Subject: wafer transfer robot for overhauled tools

We overhaul 300 mm process and inspection tools and sell them through regional service dealers. The robots inside are often past repair, so we want our own: a jointed-arm wafer transfer robot for filtered air at room pressure, 150 a year. It must take a finished wafer off a station and lay down the next one in the same visit.

Wafers lie 880 to 1180 mm above the tool's floor plate, 10 mm apart in the carriers, with centres up to 720 mm from the column's axis. The column must stay within a 400 mm circle. From 570 mm up, the folded arm without blades may sweep a 300 mm radius. Our skin round the column has a 146 mm inside radius. The floor plate has M8 threads on a 138 mm radius at 8°, 140°, 188° and 320°, and 6 mm dowels there at 164° and 344°.

Our blades are 3 mm thick and 55 mm wide at the root. They have four countersunk M4 holes in a row, 14 mm apart, and two 3 mm dowel holes 28 mm apart, 9 mm ahead of that row. The wafer's centre is 255 mm ahead of it. Count 1 kg for each blade with its wafer.

Our motion recipes ask for 500 mm/s vertically and 225°/s about the column, from 200 V drives with 800 W of rated motor power in all. Wafers must land within ±0.1 mm every time, in ISO class 4 air. Suction is 75 kPa below the room. If power fails, wafers stay held, and an arm standing in a carrier sinks 3 mm at most.

It may weigh 50 kg. Dealers must be able to change wearing parts and reset the axes on site. Built cost should stay under €15,000 without the controller. We have CNC mills and lathes, welding, sheet metal and a clean assembly room; our suppliers cast, mould, forge, grind, laser-cut, plate, anodise and make electronics.

The designer's answer:

**Two wafers in one visit**

One hand would need two visits to swap a wafer. Two complete forearms would do it in one, but need a sixth geared axis, which the cost aim speaks against. I put two hands on one wrist axis, each with its own drive. That makes five axes: lift, shoulder, elbow and two wrists. The hands' seats face each other, so the blades lie 10 mm apart, one carrier slot. With 3 mm blades, 7 mm stays open between them.

The blade screws sit 167 mm from the wrist, so the wafer's centre is 167 + 255 = 422 mm out. With equal links, 720 mm of reach needs at least (720 - 422)/2 = 149 mm a link. The elbow housing has an 86 mm radius, so the 300 mm sweep allows 214 mm at most. I take 190 mm: 802 mm of reach and 276 mm of sweep.

**Lifting from 880 to 1180**

The arm could hang on a carriage that reaches out through a long slit in the column. That slit would open a greased screw and two rails to the wafers. Instead the carriage stays inside and pushes a 75 mm tube up through the top flange, where it runs in a ring gap of 0.5 mm with three grooves.

Both hands must serve every height, so the 300 mm grows by the 10 mm between blades and some 10 mm for picking up and setting down. I give the lift 351 mm between limit switches and 363 mm between bumpers. The column's height follows: 66 mm of base and screw support, a 30 mm bumper, 167 mm of carriage and shoulder housing, 363 mm of travel and another 30 mm bumper make 656 mm to the flange's underside.

Two uprights with size 15 rails face each other across the carriage, with two blocks on each. One rail would save money, but the arm turns, so its tilt comes from every side.

**Loads at full stretch**

I estimate 8 kg for upper arm, tube and elbow drive, 4 kg for the forearm, 2 kg for the hands, and 2 kg of load. Placed at 190, 285, 460 and 802 mm they give 5.2 kg m, or 51 N m of tilt. A cross-roller bearing of 70 x 100 x 13 takes this at the shoulder: 2 x 51/0.085 = 1200 N, against a static rating above 20 kN. The tube, 75 outside and 56 inside, tilts by 51,000 x 412/(69,000 x 1.07 million) = 0.00028 rad, which is 0.23 mm at the wafer. That sag returns at each stretched position, so teaching takes it out.

The lift moves about 25 kg. At 3 m/s² it needs 245 + 75 = 320 N. A 200 W servo on a 10 mm lead would give 0.64 x 2π/0.01 x 0.9 = 362 N, which is too close. The 400 W servo gives about 700 N. The nut sits 95 mm off the axis. If the drive stalls on a bumper with its peak of 2100 N, the carriage feels 200 N m; taken by the 72 mm block spacing alone, that is about 1400 N a block, where this size has static ratings above 10 kN.

For 3 m/s² at the wafer the turning axes need about 9 N m at the shoulder, 5 at the elbow and 1.3 at each wrist. Servos of 200, 100 and 50 W give 36, 19 and 3.4 N m through strain-wave reducers; at the wrists the reducer sets that limit. The shoulder's 80:1 turns 225°/s into 3000 rpm, and the lift's 500 mm/s is 3000 rpm too. The elbow reaches 400°/s. A straight stretch needs twice the shoulder's speed there, so it holds the shoulder to 200°/s.

**Where play matters**

At shoulder and elbow a belt drives the reducer. Play of 0.05 mm at the shoulder pulley's radius of 25.5 mm is divided by 50, and moves the wafer 0.03 mm. At the wrists there is room for small coaxial gearheads only beside the shafts, so the belts come after them. The same play at a pulley radius of 28.6 mm would move the wafer 0.74 mm. These belts therefore run in grooves slightly narrower than their teeth, on clamped pulleys, with a jack screw each for tension.

The elbow's motor could stand in the column, but a shaft up the tube would take the room of the cables. It hangs in the outer half of the upper arm, with its end in a pan below. The pan dips past the flange's rim at the lowest position, so the robot has to stand on its base.

**Making 150 a year**

Castings would still need every bearing bore and dowel hole cut, and their patterns would be spread over few robots. Structural parts are milled or turned from 6061, with pocket corners rounded for ordinary cutters. The thin, hollowed hands are 7075, for strength where the floor is down to 2.5 mm, and to 1.5 mm under the upper hand's tube. Wrist shafts are turned from 303 stainless, with hard bearing rings bought. Motor plates and brackets are laser-cut 304, and cable sleeves are acetal, which is kind to a rubbing cable. Aluminium is anodised, with the earth contacts masked. Reducers, servos, guides, ground screw, belts and valves are catalogue items.

**Lines through five joints**

Cables, vacuum tubes and an earth conductor roll as one flat band of 48 mm radius beside the carriage, eight diameters of the thickest cable. Those for the arm rise through the hollow shoulder reducer and tube to plugs in the upper arm, then through the elbow into a slack coil in the forearm. One tube goes up the inner wrist shaft, and the other coils round the outer pulley and enters a drilling in its shaft. Normally open valves keep the hands joined to the tool's suction when power fails, and a spring brake holds the lift. That brake sits on the motor, so if the lift belt tears or is taken off, about 25 kg of carriage and arm can drop on someone's hands; before release, a second spring brake must hold the screw itself, and a sensor on the screw must close it if the belt tears under power, which the motor's encoder cannot see. Their size, room and price have to be worked out.

The carriage is built on the bench and lowered between the uprights; then come flange, panel, upper arm, elbow drive and the forearm with its hands on. The turning axes' zeros are set with plain pins through reamed holes, and the lift's by a switch, so resetting them needs no measuring gear. The elbow and wrist belts are reached with the pans off.

**Check against the brief**

- Volume of 150: not shown. No process needs dedicated tooling, but the machine hours have to be worked out.
- Swap in one visit: met.
- Heights: met; both hands cover 864 to 1204 mm.
- Reach: met, 802 mm.
- Column circle: met without the tool's own plugs and cables; the flange is 354 mm. The plugs have some 50 mm beyond the sockets, so angled ones must be found that fit.
- Folded sweep: met, 276 mm, and nothing dips below 643 mm.
- Skin: met only with a window, which the buyer hasn't agreed to yet; the uprights are curved to 146 mm. The connectors and the fan's screws stand up to 3 mm beyond that and need the window. The cable saddles sit 69 mm beside the front upright's middle, which puts their screw heads' outer edge at √(126² + 72.1²) = 145.2 mm; at 72 mm the heads would stand out by 0.7 mm. The leads of the two upper limit switches run straight up from the saddles and across, within 135 mm of the axis; with slack loops one would reach about 185 mm.
- Floor plate and blades: met; the holes follow both patterns, and the blade seat is 56 mm wide.
- 1 kg a hand: met in drive torque; deflection to be tested.
- Speeds: met, 500 mm/s and 225°/s; only a straight stretch holds the shoulder to 200°/s.
- Power: met; 400 + 200 + 100 + 50 + 50 = 800 W, at 200 V.
- ±0.1 mm and ISO class 4: to be tested, the latter with the skin on and the foot fan running. For the former, all axes' errors must first be added up, with heat: the arm's 562 mm of aluminium grow 0.013 mm a degree.
- Suction and held wafers: open. The valves' rest position holds wafers only as long as the tool's suction lasts; the buyer must say whether its pump runs on, or a check valve and reservoir must be added.
- Sinking: to be tested. Free fall for the 20 ms that the brake takes to close gives at most ½ x 9.81 x 0.02² = 2 mm, and the stopping distance, to be worked out from the brake's torque, comes on top.
- Mass: estimated at 44 kg; to be weighed.
- Service on site: missed until the second lift brake holds the screw while the lift belt is off; the rest is to be tested. That belt is changed through the base, so the robot must come off its plate. At 44 kg that takes a hoist, on swivel eyes in the flange's three M6 threads.
- Cost: not costed. Five axes, stock material and catalogue drives serve it, but quotes and shop hours must be summed against €15,000 before release.

Two more weak spots stay open. The wrist bearings' retainer is only 2.5 mm thick over a 0.4 mm gap, so its screws get just 0.5 N m and thread lock; its bending has to be worked out, and the ring thickened if it gives, with the lower hand's stop pin, which passes 0.5 mm above it, shortened to match. And the life of the moving cables has to be proven, for a yearly count of moves still to be asked of the buyer.

The model still lacks the second lift brake and the screw's sensor.

design.py (build123d, millimetres) builds the pieces and their assembly, and ends with product, the parts list, where each made piece names the folder of its shop programs. Its other words: bodies: what moves as one, the first standing still; joins: how the copies of a body hold; joints: a tree, each at 0 in the pose drawn; stops: copies that meet at the end of a range; couples: gears, screws, belts and cables; cables: drawn only; order: each copy with the way it comes from, and how far; show: about six seconds of the product at work; stands: false if it is held, hung or bolted down; mounted: what a wall, door or bench holds; yearly: how many are made in a year; spec: the ratings, loads, sizes and flows of such a product; drives: what moves each axis; tools: tool points with their payload. Part 1 of 4:

FILE: design.py
"""Wafer transfer robot: lift column, arm of two links, and two hands on one wrist axis."""
import math
from functools import cache

from build123d import *


def polar(r, angle, about=(0, 0)):
    return about[0] + r * math.cos(math.radians(angle)), about[1] + r * math.sin(math.radians(angle))


def spaced(r, count, first=0):
    return [polar(r, first + 360 * k / count) for k in range(count)]


def both(*points):
    return [(x, side * y) for x, y in points for side in (1, -1)]


def mirrored(points):
    return [(x, -y) for x, y in points] + points[::-1]


def placed(frame, points):
    return [tuple((frame * Pos(x, y)).position)[:2] for x, y in points]


def pitch_r(teeth):
    return teeth * BELT_PITCH / 2 / math.pi


def tip_r(teeth):
    return pitch_r(teeth) - CORD_LINE


def span(length, small, large):
    """The distance between two pulleys that a stock belt of this length gives."""
    free = length - (small + large) * BELT_PITCH / 2
    return (free + math.sqrt(free**2 - 8 * (pitch_r(large) - pitch_r(small)) ** 2)) / 4


# Screws (ISO 4762, ISO 10642), pins (ISO 2338) and fits
PITCH = {2.5: 0.45, 3: 0.5, 4: 0.7, 5: 0.8, 6: 1, 8: 1.25}
CLEAR = {2.5: 2.9, 3: 3.4, 4: 4.5, 5: 5.5, 6: 6.6, 8: 9}
HEAD = {2.5: 4.5, 3: 5.5, 4: 7, 5: 8.5, 6: 10}
COUNTERBORE = {2.5: 5, 3: 6, 4: 8, 5: 9.5, 6: 11}
KEY = {2.5: 2, 3: 2.5, 4: 3, 5: 4, 6: 5}
CONE = 2.24  # a countersunk head, in thread diameters
TIGHT, SLIP = -0.02, 0.02  # reamed holes for pins
PLAY, CLOSE = 0.06, 0.02  # come off the spigots; the close fit is for what centres the reducers
LEAD_IN = 0.5
NIP = 0.2  # a clamp stands this far off its seat, so that it bears on the bearing's ring
EARTH_D = 3.2  # the earth conductor, 1.25 mm2
DOWEL_IN = 7  # one dowel, pressed in this deep, clocks each flange of shoulder and elbow
DIAMOND = dict(d=4, length=12, across=3.99, land=1, waist=3)  # these dowels are diamond pins, as a spigot or a bearing already centres the flange

# Belts and pulleys, 5 mm pitch and 9 wide: HTD 5M ahead of the reducers, 5GT behind them at the wrists
# In each pair only the motor's pulley has flanges.
BELT_PITCH, BELT_W, BELT_T, CORD_LINE = 5, 9, 1.7, 0.57
HTD_GROOVE = (1.6, 2.2, 0.45)  # root radius, depth, tip radius
GT_GROOVE = (1.44, 1.93, 0.5)  # 2.88 wide for a tooth of 2.92: the belt sits in it without backlash
TOOTH_FACE, WRIST_FACE, STOCK_PULLEY_H = 11, 9.5, 12
LIFT_TEETH, SHOULDER_TEETH, ELBOW_TEETH, WRIST_TEETH = (20, 20), (20, 32), (16, 28), (22, 36)
LIFT_SPAN, SHOULDER_SPAN = span(230, *LIFT_TEETH), span(335, *SHOULDER_TEETH)
ELBOW_SPAN, WRIST_SPAN = span(210, *ELBOW_TEETH), span(265, *WRIST_TEETH)

# Servo motors with the standard 60 and 40 mm flanges
SERVO_60 = dict(side=60, flange=7, pilot=50, pilot_h=3, bolts=35, screw=5, shaft=14, shaft_l=30, key=(5, 12))
SERVO_40 = dict(side=40, flange=6, pilot=30, pilot_h=2.5, bolts=23, screw=4, shaft=8, shaft_l=25, flat=3.5)
LIFT_SERVO = dict(SERVO_60, stator=75, outlet=64)
SHOULDER_SERVO = dict(SERVO_60, stator=60, outlet=52)
ELBOW_SERVO = dict(SERVO_40, stator=50, outlet=28)
KEY_START, KEY_A = 1, 90  # from the shaft's end, and round from the pulley's set screw
BRAKE_L, ENCODER_L, OUTLET = 35, 19, (16, 8, 12)
TIE_Z, TIE_W = (20, 51, 40), 4.5  # two on the lift motor, one on the shoulder motor

# Hollow strain-wave reducers, sizes 25 and 20
SHOULDER_GEAR = dict(flange_r=55, flange=10, bolts=50, rim_r=44, pilot_r=43, out_r=35, high=30, out_bolts=20, out_screws=12, dowel=polar(29.5, 15), shaft=38, bore=29, shaft_l=44)
ELBOW_GEAR = dict(flange_r=45, flange=8, bolts=41, rim_r=37, pilot_r=35, out_r=30, high=26, out_bolts=24, out_screws=6, dowel=polar(24, 30), shaft=30, bore=21, shaft_l=34)
GEAR_PILOT_H, GEAR_RATIO, GEAR_SCREWS = 10, 50, 6

# Column
BASE_D, BASE_T, FLANGE_D, FLANGE_T = 300, 12, 354, 15
COLUMN_A, UPRIGHT_H, UPRIGHT_W, UPRIGHT_R, UPRIGHT_IN = -65, 644, 93, 146, 122
UPRIGHT_T = UPRIGHT_R - UPRIGHT_IN
FLANGE_Z = BASE_T + UPRIGHT_H
UPRIGHTS = [Rot(0, 0, COLUMN_A + a) * Pos(UPRIGHT_IN, 0, BASE_T) for a in (0, 180)]
END_SCREWS, END_PINS = [(9.5, 0), *both((9.5, 36))], both((9.5, 18))
# The robot is mounted by its base alone, with four M8 bolts, two dowels and three M8 levelling screws. With the bumpers squeezed flat the elbow's pan
# hangs 13 below the flange, so the tool leaves R300 free round the column, down to 80 below the flange
MOUNT_R = 138
BASE_MOUNTS, BASE_DOWELS, BASE_JACKS = ([polar(MOUNT_R, a) for a in angles] for angles in ((8, 140, 188, 320), (164, 344), (90, 196, 334)))
LIFTING_EYES = spaced(160, 3, 0)  # blind M6 for swivel eyes, which come out before the arm moves
SKIN_SCREWS = [(y, z) for z in (28, 228, 427, 563) for y in (-10, 10)]
SKIN_PEGS, EDGE_TAP = [(y, 247) for y in (-10, 10)], [(8, 592)]  # plain holes in the outer face, and an M3 in one edge
ACCESS_Z, ACCESS_SLOT = 352, (12, 5.5)  # the guide blocks' screws are reached through these slots
RAIL_W, RAIL_H, RAIL_L, RAIL_Z, RAIL_PITCH, RAIL_SEAT = 15, 15, 550, 63, 60, 9.7  # size 15 profile rail
RAIL_SINK, RAIL_ROOM = 2, 0.2  # each rail is screwed down against one flank of its groove, which sets it parallel to the other; the room is at the far flank
RAIL_HOLES = [(0, RAIL_Z + 35 + k * RAIL_PITCH) for k in range(9)]
BLOCK_H, BLOCK_W, BLOCK_L, BLOCK_FLANGE, BLOCK_STEP = 24, 47, 57, 8, 72
BLOCK_HOLES = [(y, z) for y in (-19, 19) for z in (-15, 15)]
ACCESS_SLOTS = [(y, ACCESS_Z + step + z) for step in (0, BLOCK_STEP) for y, z in BLOCK_HOLES]
TUBE_RING_D, TUBE_RING_T, TUBE_RING_PILOT, TUBE_RING_SCREWS = 104, 4, 84, spaced(47, 3, 90)
TUBE_RING_RECESS = TUBE_RING_D + 0.6
TUBE_RING_H, TUBE_RING_GROOVES, TUBE_GROOVE = 12, (-6.5, -3, 0.5), (2, 1.5)  # flush with the flange, with a labyrinth round the tube
SEAL_GAP = 0.5  # in the labyrinths
BUMPER_D, BUMPER_H, BUMPER_STUD, BUMPER_R = 20, 30, 7, 58
POSTS, POST_THREAD = spaced(70, 2, COLUMN_A), (5, 13)  # three bumpers below stop the lift from full speed and force within 7; metal meets after 8

# Lift drive
SCREW_R, SCREW_A, SCREW_D, SCREW_LEAD, SCREW_END_Z = 95, -102, 15, 10, 25
LIFT_BELT_A, LIFT_MOTOR_A, LIFT_PULLEY_Z = 157, 34, 40
SCREW_AT = polar(SCREW_R, SCREW_A)
LIFT_MOTOR_AT = polar(LIFT_SPAN, LIFT_BELT_A, SCREW_AT)
AT_SCREW = Pos(*SCREW_AT) * Rot(0, 0, SCREW_A)
AT_LIFT_PLATE = Pos(*LIFT_MOTOR_AT) * Rot(0, 0, LIFT_BELT_A - 180)
AT_LIFT_MOTOR = Pos(*LIFT_MOTOR_AT) * Rot(0, 0, LIFT_MOTOR_A)
SUPPORT_H, SUPPORT_R, SUPPORT_ARC, SUPPORT_ROOF = 54, 143, (-159, -94), 14
BELT_ROOM = (24, 21)  # radii round the motor's and the screw's pulley; the belt, 3.8 over its teeth, passes the flange
SUPPORT_BACK = [(4, -115), (4, -46), (-36, -34), (-104, -20)]
SUPPORT_SCREWS, SUPPORT_PINS = [(-55, -120), (-108, -40), (-30, -50)], [(-80, -105), (-62, -42)]
SUPPORT_TOP = BASE_T + SUPPORT_H
THRUST_BEARING, THRUST_SEAT, TOP_BEARING = (12, 28, 8), 9, (10, 26, 8)  # 7001 pair and 6000
TOP_SEAT_D, TOP_FLOAT = TOP_BEARING[1] + 0.01, 1  # the outer ring slides when steel screw and aluminium column warm up
CAP_L, CAP_W, CAP_T, CAP_SHIFT, CAP_SCREWS = 58, 40, 11, 8, both((-14, 14), (29, 14))
LIFT_PLATE_T, PLATE_T, SLOT_TRAVEL, LIFT_TRAVEL = 6, 5, 4, 7
LIFT_PLATE = [(38, -44), (2, -44), (-42, -14), (-42, 34), (-18, 42), (38, 42)]
LIFT_SLOTS = [(27, -35), (-24, 31), (22, 33)]
NUT_D, NUT_L, NUT_FLANGE, NUT_SCREWS = 28, 34, (47, 32, 10), both(polar(19, 30), polar(19, 150))
NUT_SEAT_D = NUT_D + 0.5  # the nut finds its place on the screw before it is tightened

# Carriage and shoulder
CARRIAGE_Z, CARRIAGE_H, CARRIAGE_R, PAD_W = 103, 112, 66, 48
PAD_X, BLOCK_Z = UPRIGHT_IN + RAIL_SINK - BLOCK_H, (20, 20 + BLOCK_STEP)
PAD_HOLES = [(y, z + dz) for z in BLOCK_Z for y, dz in BLOCK_HOLES]
SHIM_T = 0.5  # under the rear blocks, chosen to suit the distance between the rails
# The rear blocks bear against dowels; the front ones are tightened last, on their rail, through the upright's slots
PAD_LEDGE, PAD_DOWELS = 5, [(-BLOCK_W / 2 - 1.5, z) for y, z in PAD_HOLES if y < 0]
NUT_ARM_R, NUT_ARM_W, NUT_ARM_H, NUT_ARM_BEVEL = 119, 38, 62, 2
GEAR_SEAT, RECESS_R, RECESS_W, RECESS_H = 37, 44.5, 80, 22
SHOULDER_MOTOR_A, SHOULDER_SLOTS, SHOULDER_PLATE = 55, both((47, 31), (54, 11)), [(36, 39), (SHOULDER_SPAN + 40, 32)]
AT_NUT = Rot(0, 0, SCREW_A - COLUMN_A) * Pos(SCREW_R, 0)
CARRIAGE_LUGS = [Rot(0, 0, a) * Pos(58, 0) * Rot(0, 0, turn) for a, turn in ((125, 0), (232, 90))]  # where the earth conductor comes and goes
RING_R, RING_H, RING_WAIST, RING_SCREWS = 70, 49, 19, spaced(61, 6)
CROSS_ROLLER = (70, 100, 13)
CLAMP_T, HUB_R, HUB_T, HUB_BORE = 6, 47, 10, 50
RING_Z = CARRIAGE_Z + CARRIAGE_H
RING_TOP = RING_Z + RING_H
ROLLER_Z = RING_TOP - CROSS_ROLLER[2]
SPOOL_Z = CARRIAGE_Z + GEAR_SEAT + SHOULDER_GEAR["high"]
SPOOL_D, SPOOL_FLOOR, HUB_SCREWS, STOP_Z, STOP_PIN = 76, 9, spaced(30, 12, 15), 226, 8
SPOOL_SPIGOT = 4  # enters the main bearing, and so centres the reducer's output
RING_DOWEL, HUB_DOWEL, FOOT_DOWEL, TUBE_DOWEL = [polar(60.5, 30)], [polar(30, 180)], [polar(42.5, 15)], [polar(33, 0)]
TUBE_D, TUBE_BORE, TUBE_FOOT_T, TUBE_SPIGOT = 75, 56, 7, 2
TUBE_Z, FOOT_SCREWS, TUBE_SCREWS = RING_TOP + HUB_T, spaced(42.5, 12), spaced(33, 6, 30)
LIFT_DOWN = CARRIAGE_Z - SUPPORT_TOP - BUMPER_H
LIFT_UP = FLANGE_Z - BUMPER_H - RING_TOP - CLAMP_T

SHOULDER_A, ELBOW_A, WRIST_A = -125.5, 117, 120
SHOULDER_ZERO, SHOULDER_SWING, ELBOW_SWING, WRIST_SWING = -155, 165, 168, 165
# Each encoder's zero is set with a gauge pin through reamed holes: up through the flange into the upper arm, and down through the forearm
# into the elbow housing, in the middle of their ranges; up through the dowelled wrist block into both hands, folded back to WRIST_ZERO
SHOULDER_GAUGE, ELBOW_GAUGE = [(150, 72.5)], [polar(55, 135)]
WRIST_ZERO, HAND_GAUGE = -122, [polar(104, -24)]

# Upper arm and elbow
LINK, WALL = 190, 8
ARM_Z, ARM_H, ARM_R, DRUM_R, ARM_COVER_T = 686, 53, 46, 86, 2.5
ARM_FLOOR, ARM_PAD, DRUM_BORE, CABLE_NOTCH = 5, 12, 77, 40
ARM_PLUGS_X, ARM_PLUGS, ARM_PLUG_SCREWS = 76, (28, 36, 24), both((0, 22))
ARM_LUG_AT, ARM_LUG_A, ARM_LUG_BOSS = (84, 49), 235, 9  # the earth lug's place, heading and boss radius
ARM_COVER_SCREWS = [(-41.5, 0), *both((10, 44.5), (85, 60.5))]
ELBOW_PAN_H, ELBOW_PAN_BACK, ELBOW_PAN_SCREWS = 28, 3, [polar(82, a) for a in (-71, 0, 71)]
PAN_WALL, PAN_FLOOR, NOTCH_W, NOTCH_LIP = 3, 2.5, 8.4, 4
HOUSING_Z, HOUSING_H, HOUSING_DECK, HOUSING_BORE, HOUSING_SPIGOT = ARM_Z + ARM_H, 33, 10, 65, 2
HOUSING_SCREWS = [polar(81, 50 * k) for k in range(-3, 4)]
HOUSING_DOWEL, ELBOW_SEAL, ELBOW_SEAL_H = [polar(81, 25)], (69.5, 74.5), 3  # the labyrinth's rib runs in a groove of the forearm
ELBOW_SLOTS, ELBOW_TRAVEL = both(polar(69, 25), polar(69, 42)), 3
ELBOW_STOP_R, ELBOW_STOP_SWING, STOP_GROOVE_W, STOP_GROOVE_H = 61.5, 171, 7, 3.5
ELBOW_GEAR_Z = HOUSING_Z + HOUSING_H

# Forearm and wrist block
FORE_Z, FORE_H, FORE_R, WRIST_R, FORE_COVER_T = ELBOW_GEAR_Z + 1, 61.5, 83.5, 42.5, 2.5
FORE_FLOOR, BOSS_R, BOSS_H, RIB_T = 7, 52, 32, 8
HARNESS_Y, HARNESS_H, HARNESS_SCREWS = -61, 22, both((0, 10))  # the clamp at the end of the elbow's slack coil
HARNESS_WAYS = [(-2.75, 18, 4.5), (2.75, 18, 4.5), (-2.75, 12, 4), (2.75, 12, 4), (0, 7, EARTH_D)]  # two motor leads, two tubes and the earth: side, height, diameter
FORE_LUG_AT, FORE_LUG_A, FORE_LUG_BOSS, FORE_LUG_H = (74, -28), 215, 6, 12  # the earth lug's place and heading, and its boss
FORE_COVER_SCREWS = both(polar(79, 136), (55, 68.5))
SEAM_X, SEAM_GAP, LOBE_X, LOBE_R = 95, 0.6, 125, 52
FRAME_T, WRIST_BLOCK_T = 9, 19
FORE_TOP = FORE_Z + FORE_H + FORE_COVER_T
WRIST_BLOCK_Z = FORE_TOP - WRIST_BLOCK_T
FRAME_Z = WRIST_BLOCK_Z - FRAME_T
WRIST_BLOCK_SCREWS, WRIST_BLOCK_PINS = both((112, 56.5)), both((135, 51.3))
WRIST_GAUGE = placed(Pos(LINK, 0) * Rot(0, 0, WRIST_ZERO), HAND_GAUGE)
RETAINER_T, RETAINER_R, WRIST_SEAL = 2.5, 38, (29, 32)  # the labyrinth's rib runs in a groove of the lower hand
RETAINER_LONG, RETAINER_SHORT = (both(polar(RETAINER_R, a, (LINK, 0))) for a in (60, 130))
RETAINER_STOP = [(LINK + RETAINER_R, 0)]
WRIST_PAN_H, WRIST_PAN_X = 27.5, 142
WRIST_PAN_R = FORE_R - (FORE_R - WRIST_R) * WRIST_PAN_X / LINK
TAPER = math.degrees(math.asin((FORE_R - WRIST_R) / LINK))
WRIST_PAN_NOTCHES = [((WRIST_PAN_X - WRIST_PAN_R + 4, 0), 180)] + [
    ((x, side * y), side * a) for (x, y), a in (((173, 43.2), 90 - TAPER), (polar(WRIST_R - 4, 55, (LINK, 0)), 55)) for side in (1, -1)]

# Wrist drives and shafts
DRIVE_A, DRIVE_D, GEARHEAD_L, GEARHEAD_PILOT, GEARHEAD_RATIO, FLAT_MOTOR_L = 156.5, 42, 20, 22, 30, 22
GEARHEAD_SHAFT, GEARHEAD_SHAFT_L, GEARHEAD_SCREWS, FLAT_MOTOR_SCREWS = 10, 31, spaced(16.5, 4, 45), spaced(17.5, 2, 90)
WAVE_HUB_R, WAVE_HUB_Z, WAVE_CAM_Z, WAVE_TOP, WAVE_SET_Z, FLAT_MOTOR_FLAT = 6.5, 10, 15, 18.8, 12.7, 2.5
DRIVES = [Pos(*polar(WRIST_SPAN, a, (LINK, 0))) * Rot(0, 0, a - 180) for a in (DRIVE_A, -DRIVE_A)]
DRIVE_PLATE_T, DRIVE_SLOTS, DRIVE_SINK, TUBE_WAY_X = 5, both((-30, 7), (-42, 7)), 4.2, 108
DRIVE_TAIL, TAIL_W, TENSION_X, TENSION_T, TENSION_LUG = -50, 25, (-56, -25), 8, 4
TENSION_DROP = DRIVE_PLATE_T - 0.4  # the lug stays clear of the forearm's floor, also on a thin plate
JACK_AT = [(0, -TENSION_DROP / 2)]
CLAMP_HUB_R, CLAMP_HUB_H, CLAMP_SLIT, CLAMP_SCREW = 13, 10, 0.8, (8, 4, 17.5)
DRIVE_Z = FORE_Z + FORE_FLOOR + DRIVE_PLATE_T
OUTER_BEARING, INNER_BEARING = (50, 65, 7), (20, 32, 7)  # 6810 and 6804
OUTER_SEAT_Z = FORE_TOP - 2 * OUTER_BEARING[2]
OUTER_PULLEY_Z, INNER_PULLEY_Z, WRIST_SPIGOT, COLLAR_D = 768, 755.5, 2, 54
WRIST_BOLT_R, WAIST_R, PULLEY_HEAD_T = 20.5, 16.5, 10
OUTER_PULLEY_SCREWS, LOWER_HAND_SCREWS = spaced(WRIST_BOLT_R, 3, 60), spaced(WRIST_BOLT_R, 6, 30)
INNER_BORE, INNER_FLANGE_D, INNER_FLANGE_T, INNER_PILOT, UPPER_HAND_SCREWS = 14, 44, 7, 24, spaced(17.5, 6, 30)
LOWER_DOWEL, UPPER_DOWEL = [polar(WRIST_BOLT_R, 120)], [polar(17.5, 180)]
RING_FACE_R, FLAT_DEPTH = 11.7, 0.5
RING_FACE_H, KEY_NOTCH_W = 1, 4  # the inner pulley's collar is notched through over the keyway
SEAT_HUB_R, SEAT_HUB_H = 20, 13.5  # on the outer pulley, round the seat of bearing and wave spring
WRIST_NIP = 0.4  # more than the 0.24 by which the two 6810 may be narrow
# The nut clamps the inner rings of the 6804s on their spacer. A wave spring of 52 N/mm, 3.8 high when free, pushes the lower outer ring away
# from the upper one, in a sliding seat: 94 N of preload, and 70 to 100 N at the limits of the bearings' widths and play.
WAVE_SPRING, SPRING_SEAT_D = (25.2, 31.7, 2), INNER_BEARING[1] + 0.01
SHAFT_NUT, SHAFT_PITCH, NUT_ROOM, NUT_SINK, WRIST_KEY = (20, 32, 6), 1, 36, 5, (3, 6)  # KM4, M20 x 1; key width and length
SHAFT_END_Z = INNER_PULLEY_Z + NUT_SINK - SHAFT_NUT[2]
WRIST_KEY_Z = OUTER_PULLEY_Z - 0.5 - WRIST_KEY[1]
UPPER_STOP_R, UPPER_STOP_OUT, STOP_RIB_R, STOP_RIB_T = 22, 3, 18, 5
# The upper hand's tube lies in a groove of the wrist pan, shut in by a lid where the stop pin passes; the pin's end stays 1 above the lid
PAN_GROOVE_X, PAN_GROOVE_W, PAN_GROOVE_FLOOR = (112, 188), 4.2, 1
LID_X, LID_L, LID_W, LID_T, LID_SCREWS = 162, 26, 20, 0.8, both((-7, 6))
LID_SEAT = PAN_GROOVE_FLOOR + PAN_GROOVE_W

# Hands
HAND_R, HAND_NECK, HAND_SHOULDER, HAND_L, HAND_HALF, HAND_T, HAND_COVER_T = 43, 68, 145, 182, 65, 11.5, 2
LOWER_Z, UPPER_Z, HAND_STEP_X, HAND_RELIEF, HAND_RECESS = 843, 859.5, 25, 5, 1.5
HAND_POCKET = [(68, 28), (138, 44), (151, 44), (151, 59), (173, 59), (173, 32), (155, 32)]
TIP_X, TIP_SCREW_X = 152, 177.5  # the upper hand's cover has a seam at TIP_X
HAND_COVER_SCREWS, TIP_SCREWS, SEAT_SCREWS = both((55, 34.5), (143, 56)), both((TIP_SCREW_X, 59)), both((TIP_SCREW_X, 25))
SEAT_L, SEAT_W, BLADE_T, BLADE_PITCH = 22, 56, 3, 10  # the blades lie one carrier slot apart
# The seats face each other with 7 between the blades, so these take countersunk screws, ISO 10642 M4 x 8, which lie flush in them.
BLADE_SCREWS, BLADE_PINS = both((167, 7), (167, 21)), both((176, 14))
CHANNEL_L, CHANNEL_W, CHANNEL_H, LOWER_FLOOR, UPPER_FLOOR = 50, 8.5, 5, 4, 2.5
WINDOW_X, WINDOW_L, WINDOW_H = 99, 45, 6
SIDE_PORT, END_PORT = (167, 7.5), (45, 6)  # vacuum for the lower and for the upper blade
GAP_RING_R, GAP_RING_H, GAP_RING_SCREWS = 38, UPPER_Z + HAND_RELIEF - SEAL_GAP - LOWER_Z - HAND_T, [polar(33.3, a) for a in (100, 180, 260)]
DOME_R, DOME_H, DOME_LIP, DOME_NOTCH_W, DOME_NOTCH_A = 44, 14, 4, 5.4, (-65, 65, 180)
DOME_ROOM, DOME_ROOF = 35, 3
DOME_SCREWS = [polar(40, a) for a in DOME_NOTCH_A]

# Sheet brackets and what they carry
SHEET_T, BEND_R = 3, 3
PANEL_A, PANEL_X, PANEL_W, FOOT_L = 47, 126, 96, 34
PANEL_FOOT, SOCKET_BACK = both((-19, 41)), 8
MOTOR_SOCKET = dict(at=(-23, 32), d=34.9, flange=39.7, screws=both((-15.9, 15.9), (15.9, 15.9)))  # MIL-DTL-26482, shell 22
SIGNAL_SOCKET = dict(at=(23, 32), d=31.7, flange=36.5, screws=both((-14.7, 14.7), (14.7, 14.7)))  # MIL-DTL-26482, shell 20
FAN_AT, FAN_SCREWS, INLET_AT = (22, 73), both((-16, 16), (16, 16)), (-13, 95)
VALVES, SWITCHES, BODY_SCREWS = [(-20, 150), (-6, 150)], [(-20, 205), (-6, 205)], [(0, -9), (0, 9)]
GUIDE_T, GUIDE_W, GUIDE_Z, GUIDE_SCREWS = 16, 20, 279, [(36, 28), (50, 28)]
FIXED_Y, LOOP_R = -32, 48  # the lift's loop rolls at 8 cable diameters
MOVING_Y = FIXED_Y + 2 * LOOP_R
THICK_LINES = [(77, 6), (84.5, 6), (97.5, 6), (105, 6)]  # power and encoder of the shoulder, and the same of the arm
THIN_LINES, THIN_SLOT = [(111.5, 4), (115.6, 4), (119.4, EARTH_D)], (109.5, 121)  # two vacuum tubes and the earth conductor share one slot
LINES = THICK_LINES + THIN_LINES
STRAP_X, STRAP_ENDS, GUIDE_FACE = 91, (72, 123), -2.6  # the strap squeezes the cables by 0.4, and only shuts the thin lines in
STRAP_H, STRAP_LAP, STRAP_SCREWS = 198, 2, [(STRAP_X, 4), (STRAP_X, 12)]  # the two straps go on up as the walls that the loop rolls between
BRACKET_A, BRACKET_X, BRACKET_W, BRACKET_H, BRACKET_FOOT = 168, 128, 60, 183, both((-23, 23))
BOARD_W, BOARD_L, BOARD_T, BOARD_Z, STANDOFF_L = 50, 80, 1.6, 108, 8
BOARD_HOLES, BATTERY_Z, PLUGS_Z, PLUG_SCREWS = both((-21, 36), (21, 36)), 38, 172, [(-12, 0), (12, 0)]
BATTERY_CASE, BATTERY_EARS, BATTERY_SCREWS = (18, 58, 18), (36, 12, 8), [(-13.5, 0), (13.5, 0)]  # for an AA cell, 14.5 x 50.5
BRIDGE_X, BRIDGE_SCREWS = -78, both((0, 30))  # holds the board's leads down on the base
SIDE_Y, SIDE_Z, SIDE_SCREWS, SADDLES = (27, 78), (292, 525), [(37, 310), (37, 493)], [(69, z) for z in (335, 385, 440)]  # the saddles' screw heads stay inside the skin
SENSOR_PLUG_AT, SENSOR_PLUG, SENSOR_PLUG_LEADS = (55, 320), (14, 46, 8), both((0, 18))
SADDLE_HOLES, SADDLE_HOLE_Z = [(-5, 3.3), (-0.3, 3.1), (5, 4.6)], 12
SENSOR_Y, SENSOR_SIZE, SENSOR_STEP, TRIP = 31.5, (22, 12, 28), 31, 6  # the limits see the guide blocks 6 ahead of the bumpers, and the lift works between them
LOWER_LIMIT = CARRIAGE_Z - BASE_T + BLOCK_Z[0] - BLOCK_L / 2 - LIFT_DOWN + TRIP
UPPER_LIMIT = CARRIAGE_Z - BASE_T + BLOCK_Z[1] + BLOCK_L / 2 + LIFT_UP - TRIP
SENSOR_Z = (LOWER_LIMIT, UPPER_LIMIT - SENSOR_STEP, UPPER_LIMIT)  # the middle one is the reference for the encoder's zero
SENSOR_SCREWS = [(SENSOR_Y, z + dz) for z in SENSOR_Z for _, dz in BODY_SCREWS]
EARTH_AT, LUG_T, LUG_L = [polar(128, 12), polar(128, -19)], 0.8, 15  # on the base and under the flange, on spots masked in anodising
BOND_AT = polar(135, 82)  # M5, for the tool's own protective earth, which stays on when the plugs are pulled
HEADERS = {  # on the junction board
    "controller": (0, -28), "fan": (-16, -17), "battery": (17, -16.5), "valve 1": (-5.5, -17), "valve 2": (5.5, -17), "switch 1": (-7, -6), "switch 2": (7, -6),
    "backup": (11, 13), "lower limit": (-14, 4), "reference": (0, 4), "upper limit": (14, 4), "brake": (0, 32)}


# Features that many pieces share

def drill(points, d, z, depth, on=Plane.XY):
    """Plain holes from the face at z; a negative depth goes down."""
    with BuildSketch(on.offset(z)) as holes:
        with Locations(*points):
            Circle(d / 2)
    extrude(holes.sketch, depth, mode=Mode.SUBTRACT)


def tap(points, m, z, depth, on=Plane.XY):
    """Blind threads, drilled three pitches deeper."""
    drill(points, m, z, depth, on)
    drill(points, m - PITCH[m], z, depth + math.copysign(3 * PITCH[m], depth), on)


def ream(points, d, z, depth, on=Plane.XY):
    """Blind holes for pins; the drill goes a little deeper than the reamer."""
    pilot, way = round(d) - 0.2, math.copysign(1, depth)
    drill(points, d, z, depth, on)
    drill(points, pilot, z, depth + 0.6 * way, on)
    with Locations(*[on.location * Pos(x, y, z + depth + 0.6 * way) * Rot(90 - 90 * way, 0, 0) for x, y in points]):
        Cone(pilot / 2, 0, 0.3 * pilot, align=STANDING, mode=Mode.SUBTRACT)


def counterbore(points, m, z, depth, sink, on=Plane.XY):
    drill(points, CLEAR[m], z, depth, on)
    drill(points, COUNTERBORE[m], z, math.copysign(sink, depth), on)


def mouth(points, d, size, z, way):
    """A 45 degree chamfer on holes that go from the face at z up (way 1) or down (-1)."""
    with Locations(*[Pos(x, y, z) * Rot(90 - 90 * way, 0, 0) for x, y in points]):
        Cone(d / 2 + size, d / 2, size, align=(Align.CENTER, Align.CENTER, Align.MIN), mode=Mode.SUBTRACT)


def countersink(points, m, z, depth):
    drill(points, CLEAR[m], z, depth)
    mouth(points, CLEAR[m], (CONE * m - CLEAR[m]) / 2, z, math.copysign(1, depth))


def seat(at, d, z, depth):
    """A bored seat with its lead-in."""
    drill([at], d, z, depth)
    mouth([at], d, LEAD_IN, z, math.copysign(1, depth))


def cut(sketch, z, depth):
    extrude(Pos(0, 0, z) * sketch, depth, dir=(0, 0, 1), mode=Mode.SUBTRACT)


def corners(sketch, hollow=False):
    """The sharp corners of the open sketch that stand out, or the hollow ones."""
    found = []
    for face in sketch.sketch_local.faces():
        for vertex in face.vertices():
            at = Vector(vertex)
            ways = [e % end * (1 - 2 * end) for e in face.edges() for end in (0, 1) if (e @ end - at).length < 1e-4]
            middle = ways[0] + ways[1]
            if middle.length > 0.02 and face.is_inside(at + middle.normalized() * 0.05) != hollow:
                found.append(vertex)
    return found


def section(*points):
    """Half the section of a turned piece: (radius, z), or (radius, z, chamfer)."""
    with BuildSketch(Plane.XZ) as half:
        with BuildLine():
            Polyline(*[p[:2] for p in points], close=True)
        make_face()
        for r, z, size in (p for p in points if len(p) > 2):
            chamfer(half.vertices().sort_by_distance((r, z, 0))[0], size)
    return half.sketch


def link_shape(r0, r1, length, start=0):
    """Two circles on the X axis and their tangents."""
    a = math.degrees(math.acos((r0 - r1) / length))
    first, second = (start, 0), (start + length, 0)
    with BuildSketch() as shape:
        with BuildLine():
            ThreePointArc(polar(r0, a, first), polar(r0, 180, first), polar(r0, -a, first))
            Line(polar(r0, -a, first), polar(r1, -a, second))
            ThreePointArc(polar(r1, -a, second), polar(r1, 0, second), polar(r1, a, second))
            Line(polar(r1, a, second), polar(r0, a, first))
        make_face()
    return shape.sketch


def polygon(*points):
    with BuildSketch() as shape:
        with BuildLine():
            Polyline(*points, close=True)
        make_face()
    return shape.sketch


def beyond(x, mode):
    """All of a sketch's plane past x."""
    with Locations((x, 0)):
        Rectangle(600, 600, align=(Align.MIN, Align.CENTER), mode=mode)


def slots(points, travel=SLOT_TRAVEL):
    with Locations(*points):
        SlotCenterToCenter(travel, CLEAR[4], mode=Mode.SUBTRACT)


def groove_arcs(teeth, form):
    """How far out the centre of a groove's root lies, and how far out and at what angle those of its tip radii."""
    root, depth, tip = form
    inner, outer = tip_r(teeth) - depth + root, tip_r(teeth) - tip
    return inner, outer, math.degrees(math.acos((inner**2 + outer**2 - (root + tip) ** 2) / (2 * inner * outer)))


def toothed(teeth, form):
    """A pulley's outline: each groove is a root arc between two tip radii."""
    (root, depth, tip), (inner, outer, half), rim = form, groove_arcs(teeth, form), tip_r(teeth)
    with BuildSketch() as outline:
        with BuildLine():
            for a in (360 * k / teeth for k in range(teeth)):
                flanks = [(Vector(polar(inner, a)) * tip + Vector(polar(outer, a + side * half)) * root) / (root + tip) for side in (-1, 1)]
                RadiusArc(polar(rim, a - half), flanks[0], -tip)
                ThreePointArc(flanks[0], polar(rim - depth, a), flanks[1])
                RadiusArc(flanks[1], polar(rim, a + half), -tip)
                RadiusArc(polar(rim, a + half), polar(rim, a + 360 / teeth - half), -rim)
        make_face()
    return outline.sketch


def teeth_on(teeth, form, z, face):
    extrude(Pos(0, 0, z) * toothed(teeth, form), face, dir=(0, 0, 1))


def ring_groove(rib, depth):
    """In the underside, for a labyrinth's rib between these radii."""
    with BuildSketch() as groove:
        Circle(rib[1] + SEAL_GAP)
        Circle(rib[0] - SEAL_GAP, mode=Mode.SUBTRACT)
    cut(groove.sketch, 0, depth)


def keyseat(key, r, z, angle=0):
    """In a shaft of this radius, for a key (width, length) that begins at z."""
    with BuildSketch(radial(angle, z + key[1] / 2).offset(r)) as seat_plan:
        SlotOverall(key[1], key[0], rotation=90)
    extrude(seat_plan.sketch, -0.6 * key[0], mode=Mode.SUBTRACT)


def keyway_r(key, r):
    return r + 0.4 * key[0] + 0.2


def keyway(key, r, height, angle=0):
    with Locations(Rot(0, 0, angle)):
        Box(keyway_r(key, r), key[0] + SLIP, height, align=(Align.MIN, Align.CENTER, Align.MIN), mode=Mode.SUBTRACT)


def radial(angle, z):
    """The plane whose normal points outward at this angle and height."""
    return Plane((0, 0, z), x_dir=(*polar(1, angle + 90), 0), z_dir=(*polar(1, angle), 0))


def flat(at, z0, z1, angle=0):
    """A flat on a shaft, this far from its axis."""
    with Locations(Rot(0, 0, angle) * Pos(at, 0, z0)):
        Box(10, 40, z1 - z0, align=(Align.MIN, Align.CENTER, Align.MIN), mode=Mode.SUBTRACT)


ORIGIN = [(0, 0)]
STANDING = (Align.CENTER, Align.CENTER, Align.MIN)


def at_uprights(points):
    return [p for frame in UPRIGHTS for p in placed(frame, points)]


def shifted(points, by):
    return placed(Pos(*by), points)


def output_bolts(gear, first=0):
    return spaced(gear["out_bolts"], gear["out_screws"], first)


# Column

def belt_room():
    return AT_LIFT_PLATE * link_shape(*BELT_ROOM, LIFT_SPAN)


def make_base():
    with BuildPart() as base:
        Cylinder(BASE_D / 2, BASE_T, align=STANDING)
        chamfer(base.edges().group_by(Axis.Z)[-1], 1)
        cut(belt_room(), 0, BASE_T)  # way to the lift belt
        counterbore(at_uprights(END_SCREWS) + SUPPORT_SCREWS, 6, 0, BASE_T, 6.5)
        drill(at_uprights(END_PINS) + SUPPORT_PINS, 6 + SLIP, 0, BASE_T)
        counterbore(POSTS, 5, 0, BASE_T, 5.5)
        drill(BASE_MOUNTS, CLEAR[8], 0, BASE_T)
        ream(BASE_DOWELS, 6 + SLIP, 0, 8)
        drill(BASE_JACKS, 8, 0, BASE_T)
        drill([BOND_AT], 5, 0, BASE_T)
        drill(placed(Rot(0, 0, PANEL_A) * Pos(PANEL_X, 0), PANEL_FOOT), 4, 0, BASE_T)
        drill(placed(Rot(0, 0, BRACKET_A) * Pos(BRACKET_X, 0), BRACKET_FOOT + shifted(BRIDGE_SCREWS, (BRIDGE_X, 0))) + EARTH_AT[:1], 4, 0, BASE_T)
    return base.part


def make_flange():
    with BuildPart() as flange:
        Cylinder(FLANGE_D / 2, FLANGE_T, align=STANDING)
        chamfer(flange.edges().group_by(Axis.Z)[-1], 1)
        drill(ORIGIN, TUBE_RING_RECESS, FLANGE_T, -TUBE_RING_T)
        seat((0, 0), TUBE_RING_PILOT, FLANGE_T - TUBE_RING_T, -FLANGE_T)
        counterbore(at_uprights(END_SCREWS), 6, FLANGE_T, -FLANGE_T, 6.5)
        tap(LIFTING_EYES, 6, FLANGE_T, -9)
        drill(placed(Rot(0, 0, SHOULDER_ZERO), SHOULDER_GAUGE), 4 + SLIP, 0, FLANGE_T)
        tap(TUBE_RING_SCREWS, 3, FLANGE_T - TUBE_RING_T, -7)
        ream(at_uprights(END_PINS), 6 + SLIP, 0, 9)
        seat(SCREW_AT, TOP_SEAT_D, 0, TOP_BEARING[2] + TOP_FLOAT)
        tap(spaced(BUMPER_R, 2, COLUMN_A + 90), 5, 0, BUMPER_STUD + 1)
        tap(EARTH_AT[1:] + placed(Rot(0, 0, PANEL_A) * Pos(PANEL_X, 0), PANEL_FOOT), 4, 0, 9)
    return flange.part


def make_upright():
    """The inner face lies at x = 0; both uprights have all the holes."""
    with BuildPart() as upright:
        with BuildSketch():
            with Locations((-UPRIGHT_IN, 0)):
                Circle(UPRIGHT_R)
            Rectangle(2 * UPRIGHT_T, UPRIGHT_W, align=(Align.MIN, Align.CENTER), mode=Mode.INTERSECT)
            with Locations((0, RAIL_ROOM / 2)):
                Rectangle(2 * RAIL_SINK, RAIL_W + RAIL_ROOM, mode=Mode.SUBTRACT)
        extrude(amount=UPRIGHT_H)
        for z, way in ((0, 1), (UPRIGHT_H, -1)):
            tap(END_SCREWS, 6, z, way * 16)
            ream(END_PINS, 6 + TIGHT, z, way * 10)
        drill(RAIL_HOLES, 4, RAIL_SINK, 12, Plane.YZ)
        drill(RAIL_HOLES, 4 - PITCH[4], 0, UPRIGHT_T, Plane.YZ)
        drill(SKIN_SCREWS, COUNTERBORE[4], UPRIGHT_T, -1, Plane.YZ)
        tap(SKIN_SCREWS, 4, UPRIGHT_T - 1, -10, Plane.YZ)
        drill(SKIN_PEGS, CLEAR[3], UPRIGHT_T, -8, Plane.YZ)
        tap(EDGE_TAP, 3, UPRIGHT_W / 2, -8, Plane.XZ)
        tap(SIDE_SCREWS, 4, 0, 10, Plane.YZ)
        tap(SENSOR_SCREWS, 3, 0, 10, Plane.YZ)
        with BuildSketch(Plane.YZ):
            with Locations(*ACCESS_SLOTS):
                SlotOverall(*ACCESS_SLOT)
        extrude(amount=UPRIGHT_T, mode=Mode.SUBTRACT)
    return upright.part


def make_tube_ring():
    r, pilot, low, (wide, deep) = TUBE_D / 2 + SEAL_GAP, (TUBE_RING_PILOT - 0.2) / 2, TUBE_RING_T - TUBE_RING_H, TUBE_GROOVE
    with BuildPart() as ring:
        revolve(section((r, low, LEAD_IN), (pilot, low, LEAD_IN), (pilot, 0), (TUBE_RING_D / 2, 0), (TUBE_RING_D / 2, TUBE_RING_T, LEAD_IN), (r, TUBE_RING_T, LEAD_IN)), Axis.Z)
        for z in TUBE_RING_GROOVES:
            drill(ORIGIN, 2 * (r + deep), z, wide)
        countersink(TUBE_RING_SCREWS, 3, TUBE_RING_T, -TUBE_RING_T)
    return ring.part


def make_bumper_post():
    """As high as the screw support"""
    m, depth = POST_THREAD
    with BuildPart() as post:
        revolve(section((0, 0), (BUMPER_D / 2 + 0.5, 0, LEAD_IN), (BUMPER_D / 2 + 0.5, SUPPORT_H, LEAD_IN), (0, SUPPORT_H)), Axis.Z)
        tap(ORIGIN, m, 0, depth)
        tap(ORIGIN, m, SUPPORT_H, -depth)
    return post.part


def make_screw_support():
    with BuildPart() as support:
        with BuildSketch() as plan:
            with BuildLine():
                ends = [polar(SUPPORT_R, a) for a in SUPPORT_ARC]
                ThreePointArc(ends[0], polar(SUPPORT_R, sum(SUPPORT_ARC) / 2), ends[1])
                Polyline(ends[1], *SUPPORT_BACK, ends[0])
            make_face()
            fillet(corners(plan), 6)
        extrude(amount=SUPPORT_H)
        chamfer(support.edges().group_by(Axis.Z)[-1], 1.5)
        cut(belt_room(), 0, SUPPORT_H - SUPPORT_ROOF)
        seat(SCREW_AT, THRUST_BEARING[1], SUPPORT_H, -THRUST_SEAT)
        drill([SCREW_AT], 23, 0, SUPPORT_H)
        drill([LIFT_MOTOR_AT], 2 * BELT_ROOM[0] - 4, 0, SUPPORT_H)
        drill(placed(AT_SCREW, CAP_SCREWS[:2]), 4, SUPPORT_H, -SUPPORT_ROOF)
        tap(placed(AT_SCREW, CAP_SCREWS[2:]) + placed(AT_LIFT_PLATE, LIFT_SLOTS), 4, SUPPORT_H, -11)
        tap([polar(BUMPER_R, SCREW_A)], 5, SUPPORT_H, -BUMPER_STUD - 1)
        tap(SUPPORT_SCREWS, 6, 0, 16)
        ream(SUPPORT_PINS, 6 + TIGHT, 0, 10)
    return support.part


def make_bearing_cap():
    """It bears on the outer rings alone, clear of the support; its screws are tightened crosswise to 1.2 N m."""
    with BuildPart() as cap:
        with BuildSketch():
            with Locations((CAP_SHIFT, 0)):
                RectangleRounded(CAP_L, CAP_W, 6)
        extrude(amount=CAP_T)
        seat((0, 0), THRUST_BEARING[1], 0, 2 * THRUST_BEARING[2] - THRUST_SEAT - NIP)
        drill(ORIGIN, 20, 0, CAP_T)
        counterbore(CAP_SCREWS, 4, CAP_T, -CAP_T, 4.5)
    return cap.part


def make_lift_plate():
    turn = Rot(0, 0, LIFT_MOTOR_A - LIFT_BELT_A + 180)
    with BuildPart() as plate:
        with BuildSketch() as plan:
            add(polygon(*LIFT_PLATE))
            fillet(corners(plan), 5)
            Circle(SERVO_60["pilot"] / 2 + 0.15, mode=Mode.SUBTRACT)
            slots(LIFT_SLOTS, LIFT_TRAVEL)
        extrude(plan.sketch, LIFT_PLATE_T, dir=(0, 0, 1))
        drill(placed(turn, spaced(SERVO_60["bolts"], 4, 45)), 5, 0, LIFT_PLATE_T)
    return plate.part


# Carriage and shoulder

def carriage_shape(nut_arm):
    with BuildSketch() as plan:
        Circle(CARRIAGE_R)
        with Locations((SHIM_T / 2, 0)):
            Rectangle(2 * PAD_X - SHIM_T, PAD_W)
        with Locations((0, -PAD_W / 2 - PAD_LEDGE)):
            Rectangle(PAD_X - SHIM_T, PAD_W, align=(Align.MAX, Align.MIN))
        fillet(corners(plan), 1.5)
        if nut_arm:
            with Locations(Rot(0, 0, SCREW_A - COLUMN_A)):
                RectangleRounded(NUT_ARM_R, NUT_ARM_W, 4, align=(Align.MIN, Align.CENTER))
        fillet(corners(plan, hollow=True), 10.5)
    return plan.sketch


def make_carriage():
    gear = SHOULDER_GEAR
    to_motor, to_guide = Rot(0, 0, SHOULDER_MOTOR_A), Rot(0, 0, PANEL_A - COLUMN_A) * Pos(0, MOVING_Y) * Rot(180, 0, 0)
    nut = placed(AT_NUT, ORIGIN)[0]
    with BuildPart() as carriage:
        extrude(carriage_shape(True), NUT_ARM_H)
        extrude(Pos(0, 0, NUT_ARM_H) * carriage_shape(False), CARRIAGE_H - NUT_ARM_H)
        with Locations(AT_NUT * Pos(NUT_ARM_R - SCREW_R, 0, NUT_ARM_H) * Rot(0, 45, 0)):
            Box(NUT_ARM_BEVEL * math.sqrt(2), NUT_ARM_W, NUT_ARM_BEVEL * math.sqrt(2), mode=Mode.SUBTRACT)
        seat((0, 0), 2 * gear["flange_r"] + 1, CARRIAGE_H, GEAR_SEAT - CARRIAGE_H)
        seat((0, 0), 2 * gear["pilot_r"], GEAR_SEAT, RECESS_H - GEAR_SEAT)
        with BuildSketch() as recess:
            Circle(RECESS_R)
            with Locations(to_motor):
                Rectangle(120, RECESS_W, align=(Align.MIN, Align.CENTER))
        cut(recess.sketch, 0, RECESS_H)
        seat(nut, NUT_SEAT_D, 0, NUT_L + 2)
        drill([nut], 22, 0, NUT_ARM_H)
        tap(placed(AT_NUT, NUT_SCREWS), 4, 0, 12)
        tap(spaced(gear["bolts"], GEAR_SCREWS, SHOULDER_MOTOR_A), 4, GEAR_SEAT, -9)
        tap(placed(to_motor, SHOULDER_SLOTS), 4, RECESS_H, 9)
        tap(placed(to_guide, GUIDE_SCREWS), 4, 0, 12)
        tap([placed(lug, ORIGIN)[0] for lug in CARRIAGE_LUGS], 4, 0, 9)
        tap(RING_SCREWS, 5, CARRIAGE_H, -12)
        tap(PAD_HOLES, 4, PAD_X, -10, Plane.YZ)
        tap(PAD_HOLES, 4, SHIM_T - PAD_X, 10, Plane.YZ)
        ream(PAD_DOWELS, 3 + TIGHT, SHIM_T - PAD_X, 6, Plane.YZ)
        ream(RING_DOWEL, 4 + TIGHT, CARRIAGE_H, -DOWEL_IN)
    return carriage.part


def make_block_shim():
    with BuildPart() as shim:
        with BuildSketch():
            RectangleRounded(BLOCK_W, CARRIAGE_H, 2, align=(Align.CENTER, Align.MIN))
        extrude(amount=SHIM_T)
        drill(PAD_HOLES, CLEAR[4], 0, SHIM_T)
    return shim.part


def make_shoulder_plate():
    with BuildPart() as plate:
        with BuildSketch() as plan:
            add(polygon(*mirrored(SHOULDER_PLATE)))
            fillet(corners(plan), 6)
            with Locations((SHOULDER_SPAN, 0)):
                Circle(SERVO_60["pilot"] / 2 + 0.15, mode=Mode.SUBTRACT)
            slots(SHOULDER_SLOTS)
        extrude(plan.sketch, PLATE_T, dir=(0, 0, 1))
        drill(shifted(spaced(SERVO_60["bolts"], 4, 45), (SHOULDER_SPAN, 0)), 5, 0, PLATE_T)
    return plate.part


INPUT_HUB_H, INPUT_SET_A = 8, (0, 90)


def input_pulley(teeth, shaft):
    """It goes on hub first, so that the belt slides over its free end."""
    hub, top = shaft / 2 + 8.5, INPUT_HUB_H + TOOTH_FACE
    with BuildPart() as pulley:
        revolve(section((0, 0), (hub, 0, LEAD_IN), (hub, INPUT_HUB_H), (0, INPUT_HUB_H)), Axis.Z)
        teeth_on(teeth, HTD_GROOVE, INPUT_HUB_H, TOOTH_FACE)
        seat((0, 0), shaft, 0, top)
        mouth(ORIGIN, shaft, LEAD_IN, top, -1)
        for angle in INPUT_SET_A:
            drill(ORIGIN, 4, 0, hub, radial(angle, INPUT_HUB_H / 2))
    return pulley.part


def make_shoulder_pulley():
    return input_pulley(SHOULDER_TEETH[1], SHOULDER_GEAR["shaft"])


def make_elbow_pulley():
    return input_pulley(ELBOW_TEETH[1], ELBOW_GEAR["shaft"])


SLEEVE_COLLAR = 2.5


def sleeve(gear):
    """Keeps the cables off the fast input shaft; it hangs by its collar on the reducer's output face."""
    out, low = gear["bore"] / 2 - 0.5, -gear["high"] - gear["shaft_l"] - 3
    with BuildPart() as tube:
        revolve(section((out - 1.5, low, 0.7), (out, low, 0.3), (out, 0), (out + 2.5, 0), (out + 2.5, SLEEVE_COLLAR, 0.3), (out - 1.5, SLEEVE_COLLAR, 1)), Axis.Z)
    return tube.part


def make_shoulder_sleeve():
    return sleeve(SHOULDER_GEAR)


def make_elbow_sleeve():
    return sleeve(ELBOW_GEAR)


def make_spool():
    """From the reducer's output up to the main bearing, whose inner ring centres it and is clamped by it"""
    gear, r, top = SHOULDER_GEAR, SPOOL_D / 2, ROLLER_Z - SPOOL_Z
    hole, collar, journal, end = gear["bore"] / 2 - 1, gear["bore"] / 2 + 2.1, CROSS_ROLLER[0] / 2, top + SPOOL_SPIGOT
    with BuildPart() as spool:
        revolve(section((hole, SLEEVE_COLLAR), (collar, SLEEVE_COLLAR), (collar, 0), (gear["out_r"], 0), (gear["out_r"], -3, LEAD_IN), (r, -3, LEAD_IN),
                        (r, top, 0.3), (journal, top), (journal, end, LEAD_IN), (HUB_BORE / 2, end, LEAD_IN), (HUB_BORE / 2, SPOOL_FLOOR), (hole, SPOOL_FLOOR, 1)), Axis.Z)
        drill(output_bolts(gear), CLEAR[4], 0, SPOOL_FLOOR)
        tap(HUB_SCREWS, 4, end, -15)
        ream(HUB_DOWEL, 4 + TIGHT, end, -DOWEL_IN)
        ream([gear["dowel"]], 4 + TIGHT, 0, DOWEL_IN)
        drill(ORIGIN, STOP_PIN + TIGHT, 0, r, radial(0, STOP_Z - SPOOL_Z))
    return spool.part

def make_ring_housing():
    """Within its spigot's play it is set true to the reducer with a dial, before its screws are tightened."""
    spigot, bearing, lip = SHOULDER_GEAR["flange_r"] + 0.5 - PLAY / 2, CROSS_ROLLER[1] / 2, RING_H - CROSS_ROLLER[2]
    with BuildPart() as ring:
        revolve(section((45, -4, LEAD_IN), (spigot, -4, LEAD_IN), (spigot, 0), (CARRIAGE_R - 1, 0), (CARRIAGE_R - 1, RING_WAIST), (RING_R, RING_WAIST, 1),
                        (RING_R, RING_H - NIP, LEAD_IN), (bearing, RING_H - NIP, LEAD_IN), (bearing, lip), (45, lip)), Axis.Z)
        drill(RING_SCREWS, CLEAR[5], 0, RING_H)
        ream(RING_DOWEL, 4 + SLIP, 0, DOWEL_IN)
        drill(ORIGIN, STOP_PIN + TIGHT, 40, 30, radial(SHOULDER_ZERO + 180 - COLUMN_A, STOP_Z - RING_Z))
    return ring.part


def make_clamp_ring():
    with BuildPart() as ring:
        revolve(section((HUB_R + 0.5, 0), (RING_R, 0, LEAD_IN), (RING_R, CLAMP_T, 1), (HUB_R + 0.5, CLAMP_T, LEAD_IN)), Axis.Z)
        drill(RING_SCREWS, CLEAR[5], 0, CLAMP_T)
    return ring.part


def make_shoulder_hub():
    """Its shoulder, at z = 0, stands on the main bearing's inner ring"""
    journal, low, bore = CROSS_ROLLER[0] / 2, SPOOL_SPIGOT + NIP - CROSS_ROLLER[2], HUB_BORE / 2
    floor = HUB_T - TUBE_SPIGOT - 0.5
    with BuildPart() as hub:
        revolve(section((bore, low, LEAD_IN), (journal, low, LEAD_IN), (journal, 0), (39.5, 0), (39.5, 1), (HUB_R, 1), (HUB_R, HUB_T, LEAD_IN),
                        (TUBE_D / 2, HUB_T, LEAD_IN), (TUBE_D / 2, floor), (bore, floor, LEAD_IN)), Axis.Z)
        counterbore(HUB_SCREWS, 4, floor, low - floor, 4.5)
        drill(FOOT_SCREWS, 4, 1, HUB_T)
        drill(HUB_DOWEL, 4 + SLIP, low, floor - low)
        drill(FOOT_DOWEL, 4 + TIGHT, 1, HUB_T)
    return hub.part


def make_lift_tube():
    r, bore, top = (TUBE_D - PLAY) / 2, TUBE_BORE / 2, ARM_Z + TUBE_SPIGOT - TUBE_Z
    with BuildPart() as tube:
        revolve(section((bore, -TUBE_SPIGOT, LEAD_IN), (r, -TUBE_SPIGOT, LEAD_IN), (r, 0), (HUB_R, 0), (HUB_R, TUBE_FOOT_T, LEAD_IN), (r, TUBE_FOOT_T),
                        (r, top, LEAD_IN), (bore, top, LEAD_IN)), Axis.Z)
        drill(FOOT_SCREWS, CLEAR[4], 0, TUBE_FOOT_T)
        drill(FOOT_DOWEL, 4 + SLIP, 0, TUBE_FOOT_T)
        tap(TUBE_SCREWS, 5, top, -12)
        ream(TUBE_DOWEL, 4 + TIGHT, top, -DOWEL_IN)
    return tube.part


# Upper arm and elbow

def make_upper_arm():
    elbow = (LINK, 0)
    with BuildPart() as arm:
        extrude(link_shape(ARM_R, DRUM_R, LINK), ARM_H)
        chamfer(arm.edges().group_by(Axis.Z)[0], LEAD_IN)
        with BuildSketch() as room:
            add(link_shape(ARM_R - WALL, DRUM_R - WALL, LINK))
            with Locations(elbow):
                Circle(DRUM_R, mode=Mode.SUBTRACT)
            fillet(corners(room), 8.5)
        cut(room.sketch, ARM_PAD, ARM_H)
        with BuildSketch() as well:
            add(link_shape(ARM_R - WALL, DRUM_R - WALL, LINK))
            with Locations(elbow):
                Circle(DRUM_R, mode=Mode.SUBTRACT)
            Circle(ARM_R, mode=Mode.SUBTRACT)
            with Locations(ARM_LUG_AT):
                Circle(ARM_LUG_BOSS, mode=Mode.SUBTRACT)
            fillet(corners(well), 8.5)
        cut(well.sketch, ARM_FLOOR, ARM_PAD)
        seat(elbow, 2 * DRUM_BORE, ARM_H, ARM_FLOOR - ARM_H)
        with BuildSketch() as notch:
            with Locations((LINK - DRUM_BORE, 0)):
                Rectangle(30, CABLE_NOTCH)
        cut(notch.sketch, ARM_PAD, ARM_H)
        with BuildSketch() as hatch:  # the elbow's motor and belt are reached through it
            with Locations(elbow):
                Circle(DRUM_BORE)
            beyond(LINK + PAN_WALL, Mode.INTERSECT)
            fillet(corners(hatch), 8.5)
        cut(hatch.sketch, 0, ARM_FLOOR)
        seat((0, 0), TUBE_D, 0, TUBE_SPIGOT)
        seat((0, 0), HUB_BORE, ARM_PAD, -ARM_PAD)
        drill(TUBE_SCREWS, CLEAR[5], 0, ARM_PAD)
        drill(TUBE_DOWEL, 4 + SLIP, 0, ARM_PAD)
        ream(SHOULDER_GAUGE, 4 + SLIP, 0, 8)
        ream(shifted(HOUSING_DOWEL, elbow), 4 + TIGHT, ARM_H, -DOWEL_IN)
        drill(shifted(ARM_PLUG_SCREWS, (ARM_PLUGS_X, 0)), 3, 0, ARM_FLOOR)
        drill([ARM_LUG_AT], 4, 0, ARM_PAD)
        tap(ARM_COVER_SCREWS, 3, ARM_H, -8)
        tap(shifted(HOUSING_SCREWS, elbow), 4, ARM_H, -11)
        tap(shifted(ELBOW_PAN_SCREWS, elbow), 3, 0, 8)
    return arm.part


def make_arm_cover():
    with BuildPart() as cover:
        with BuildSketch() as plan:
            add(link_shape(ARM_R, DRUM_R, LINK))
            beyond(LINK - 55, Mode.SUBTRACT)
            with Locations((LINK, 0)):
                Circle(DRUM_R + SEAM_GAP, mode=Mode.SUBTRACT)
            fillet(corners(plan), 2)
        extrude(amount=ARM_COVER_T)
        countersink(ARM_COVER_SCREWS, 3, ARM_COVER_T, -ARM_COVER_T)
    return cover.part


def notches(places, width):
    """Room for screw heads at (point, angle), open toward that angle."""
    with BuildSketch() as gaps:
        with Locations(*[Pos(*at) * Rot(0, 0, a) * Pos(width, 0) for at, a in places]):
            SlotCenterToCenter(2 * width, width)
    return gaps.sketch


def pan(outline, room, height, screws):
    """A shallow cover that hangs under a link, by screws in notches of its wall."""
    with BuildPart() as tray:
        extrude(outline, height)
        with BuildSketch() as inside:
            add(room)
            with Locations(*[at for at, _ in screws]):
                Circle(NOTCH_W / 2 + 1.8, mode=Mode.SUBTRACT)
            fillet(corners(inside), 5.5)
        cut(inside.sketch, PAN_FLOOR, height)
        cut(notches(screws, NOTCH_W), 0, height - NOTCH_LIP)
        drill([at for at, _ in screws], CLEAR[3], 0, height)
    return tray.part


def half_round(inset):
    with BuildSketch() as plan:
        Circle(DRUM_R - inset)
        beyond(inset - ELBOW_PAN_BACK, Mode.INTERSECT)
        if not inset:
            fillet(corners(plan), 3)
    return plan.sketch


def make_elbow_pan():
    return pan(half_round(0), half_round(PAN_WALL), ELBOW_PAN_H, [((x, y), math.degrees(math.atan2(y, x))) for x, y in ELBOW_PAN_SCREWS])
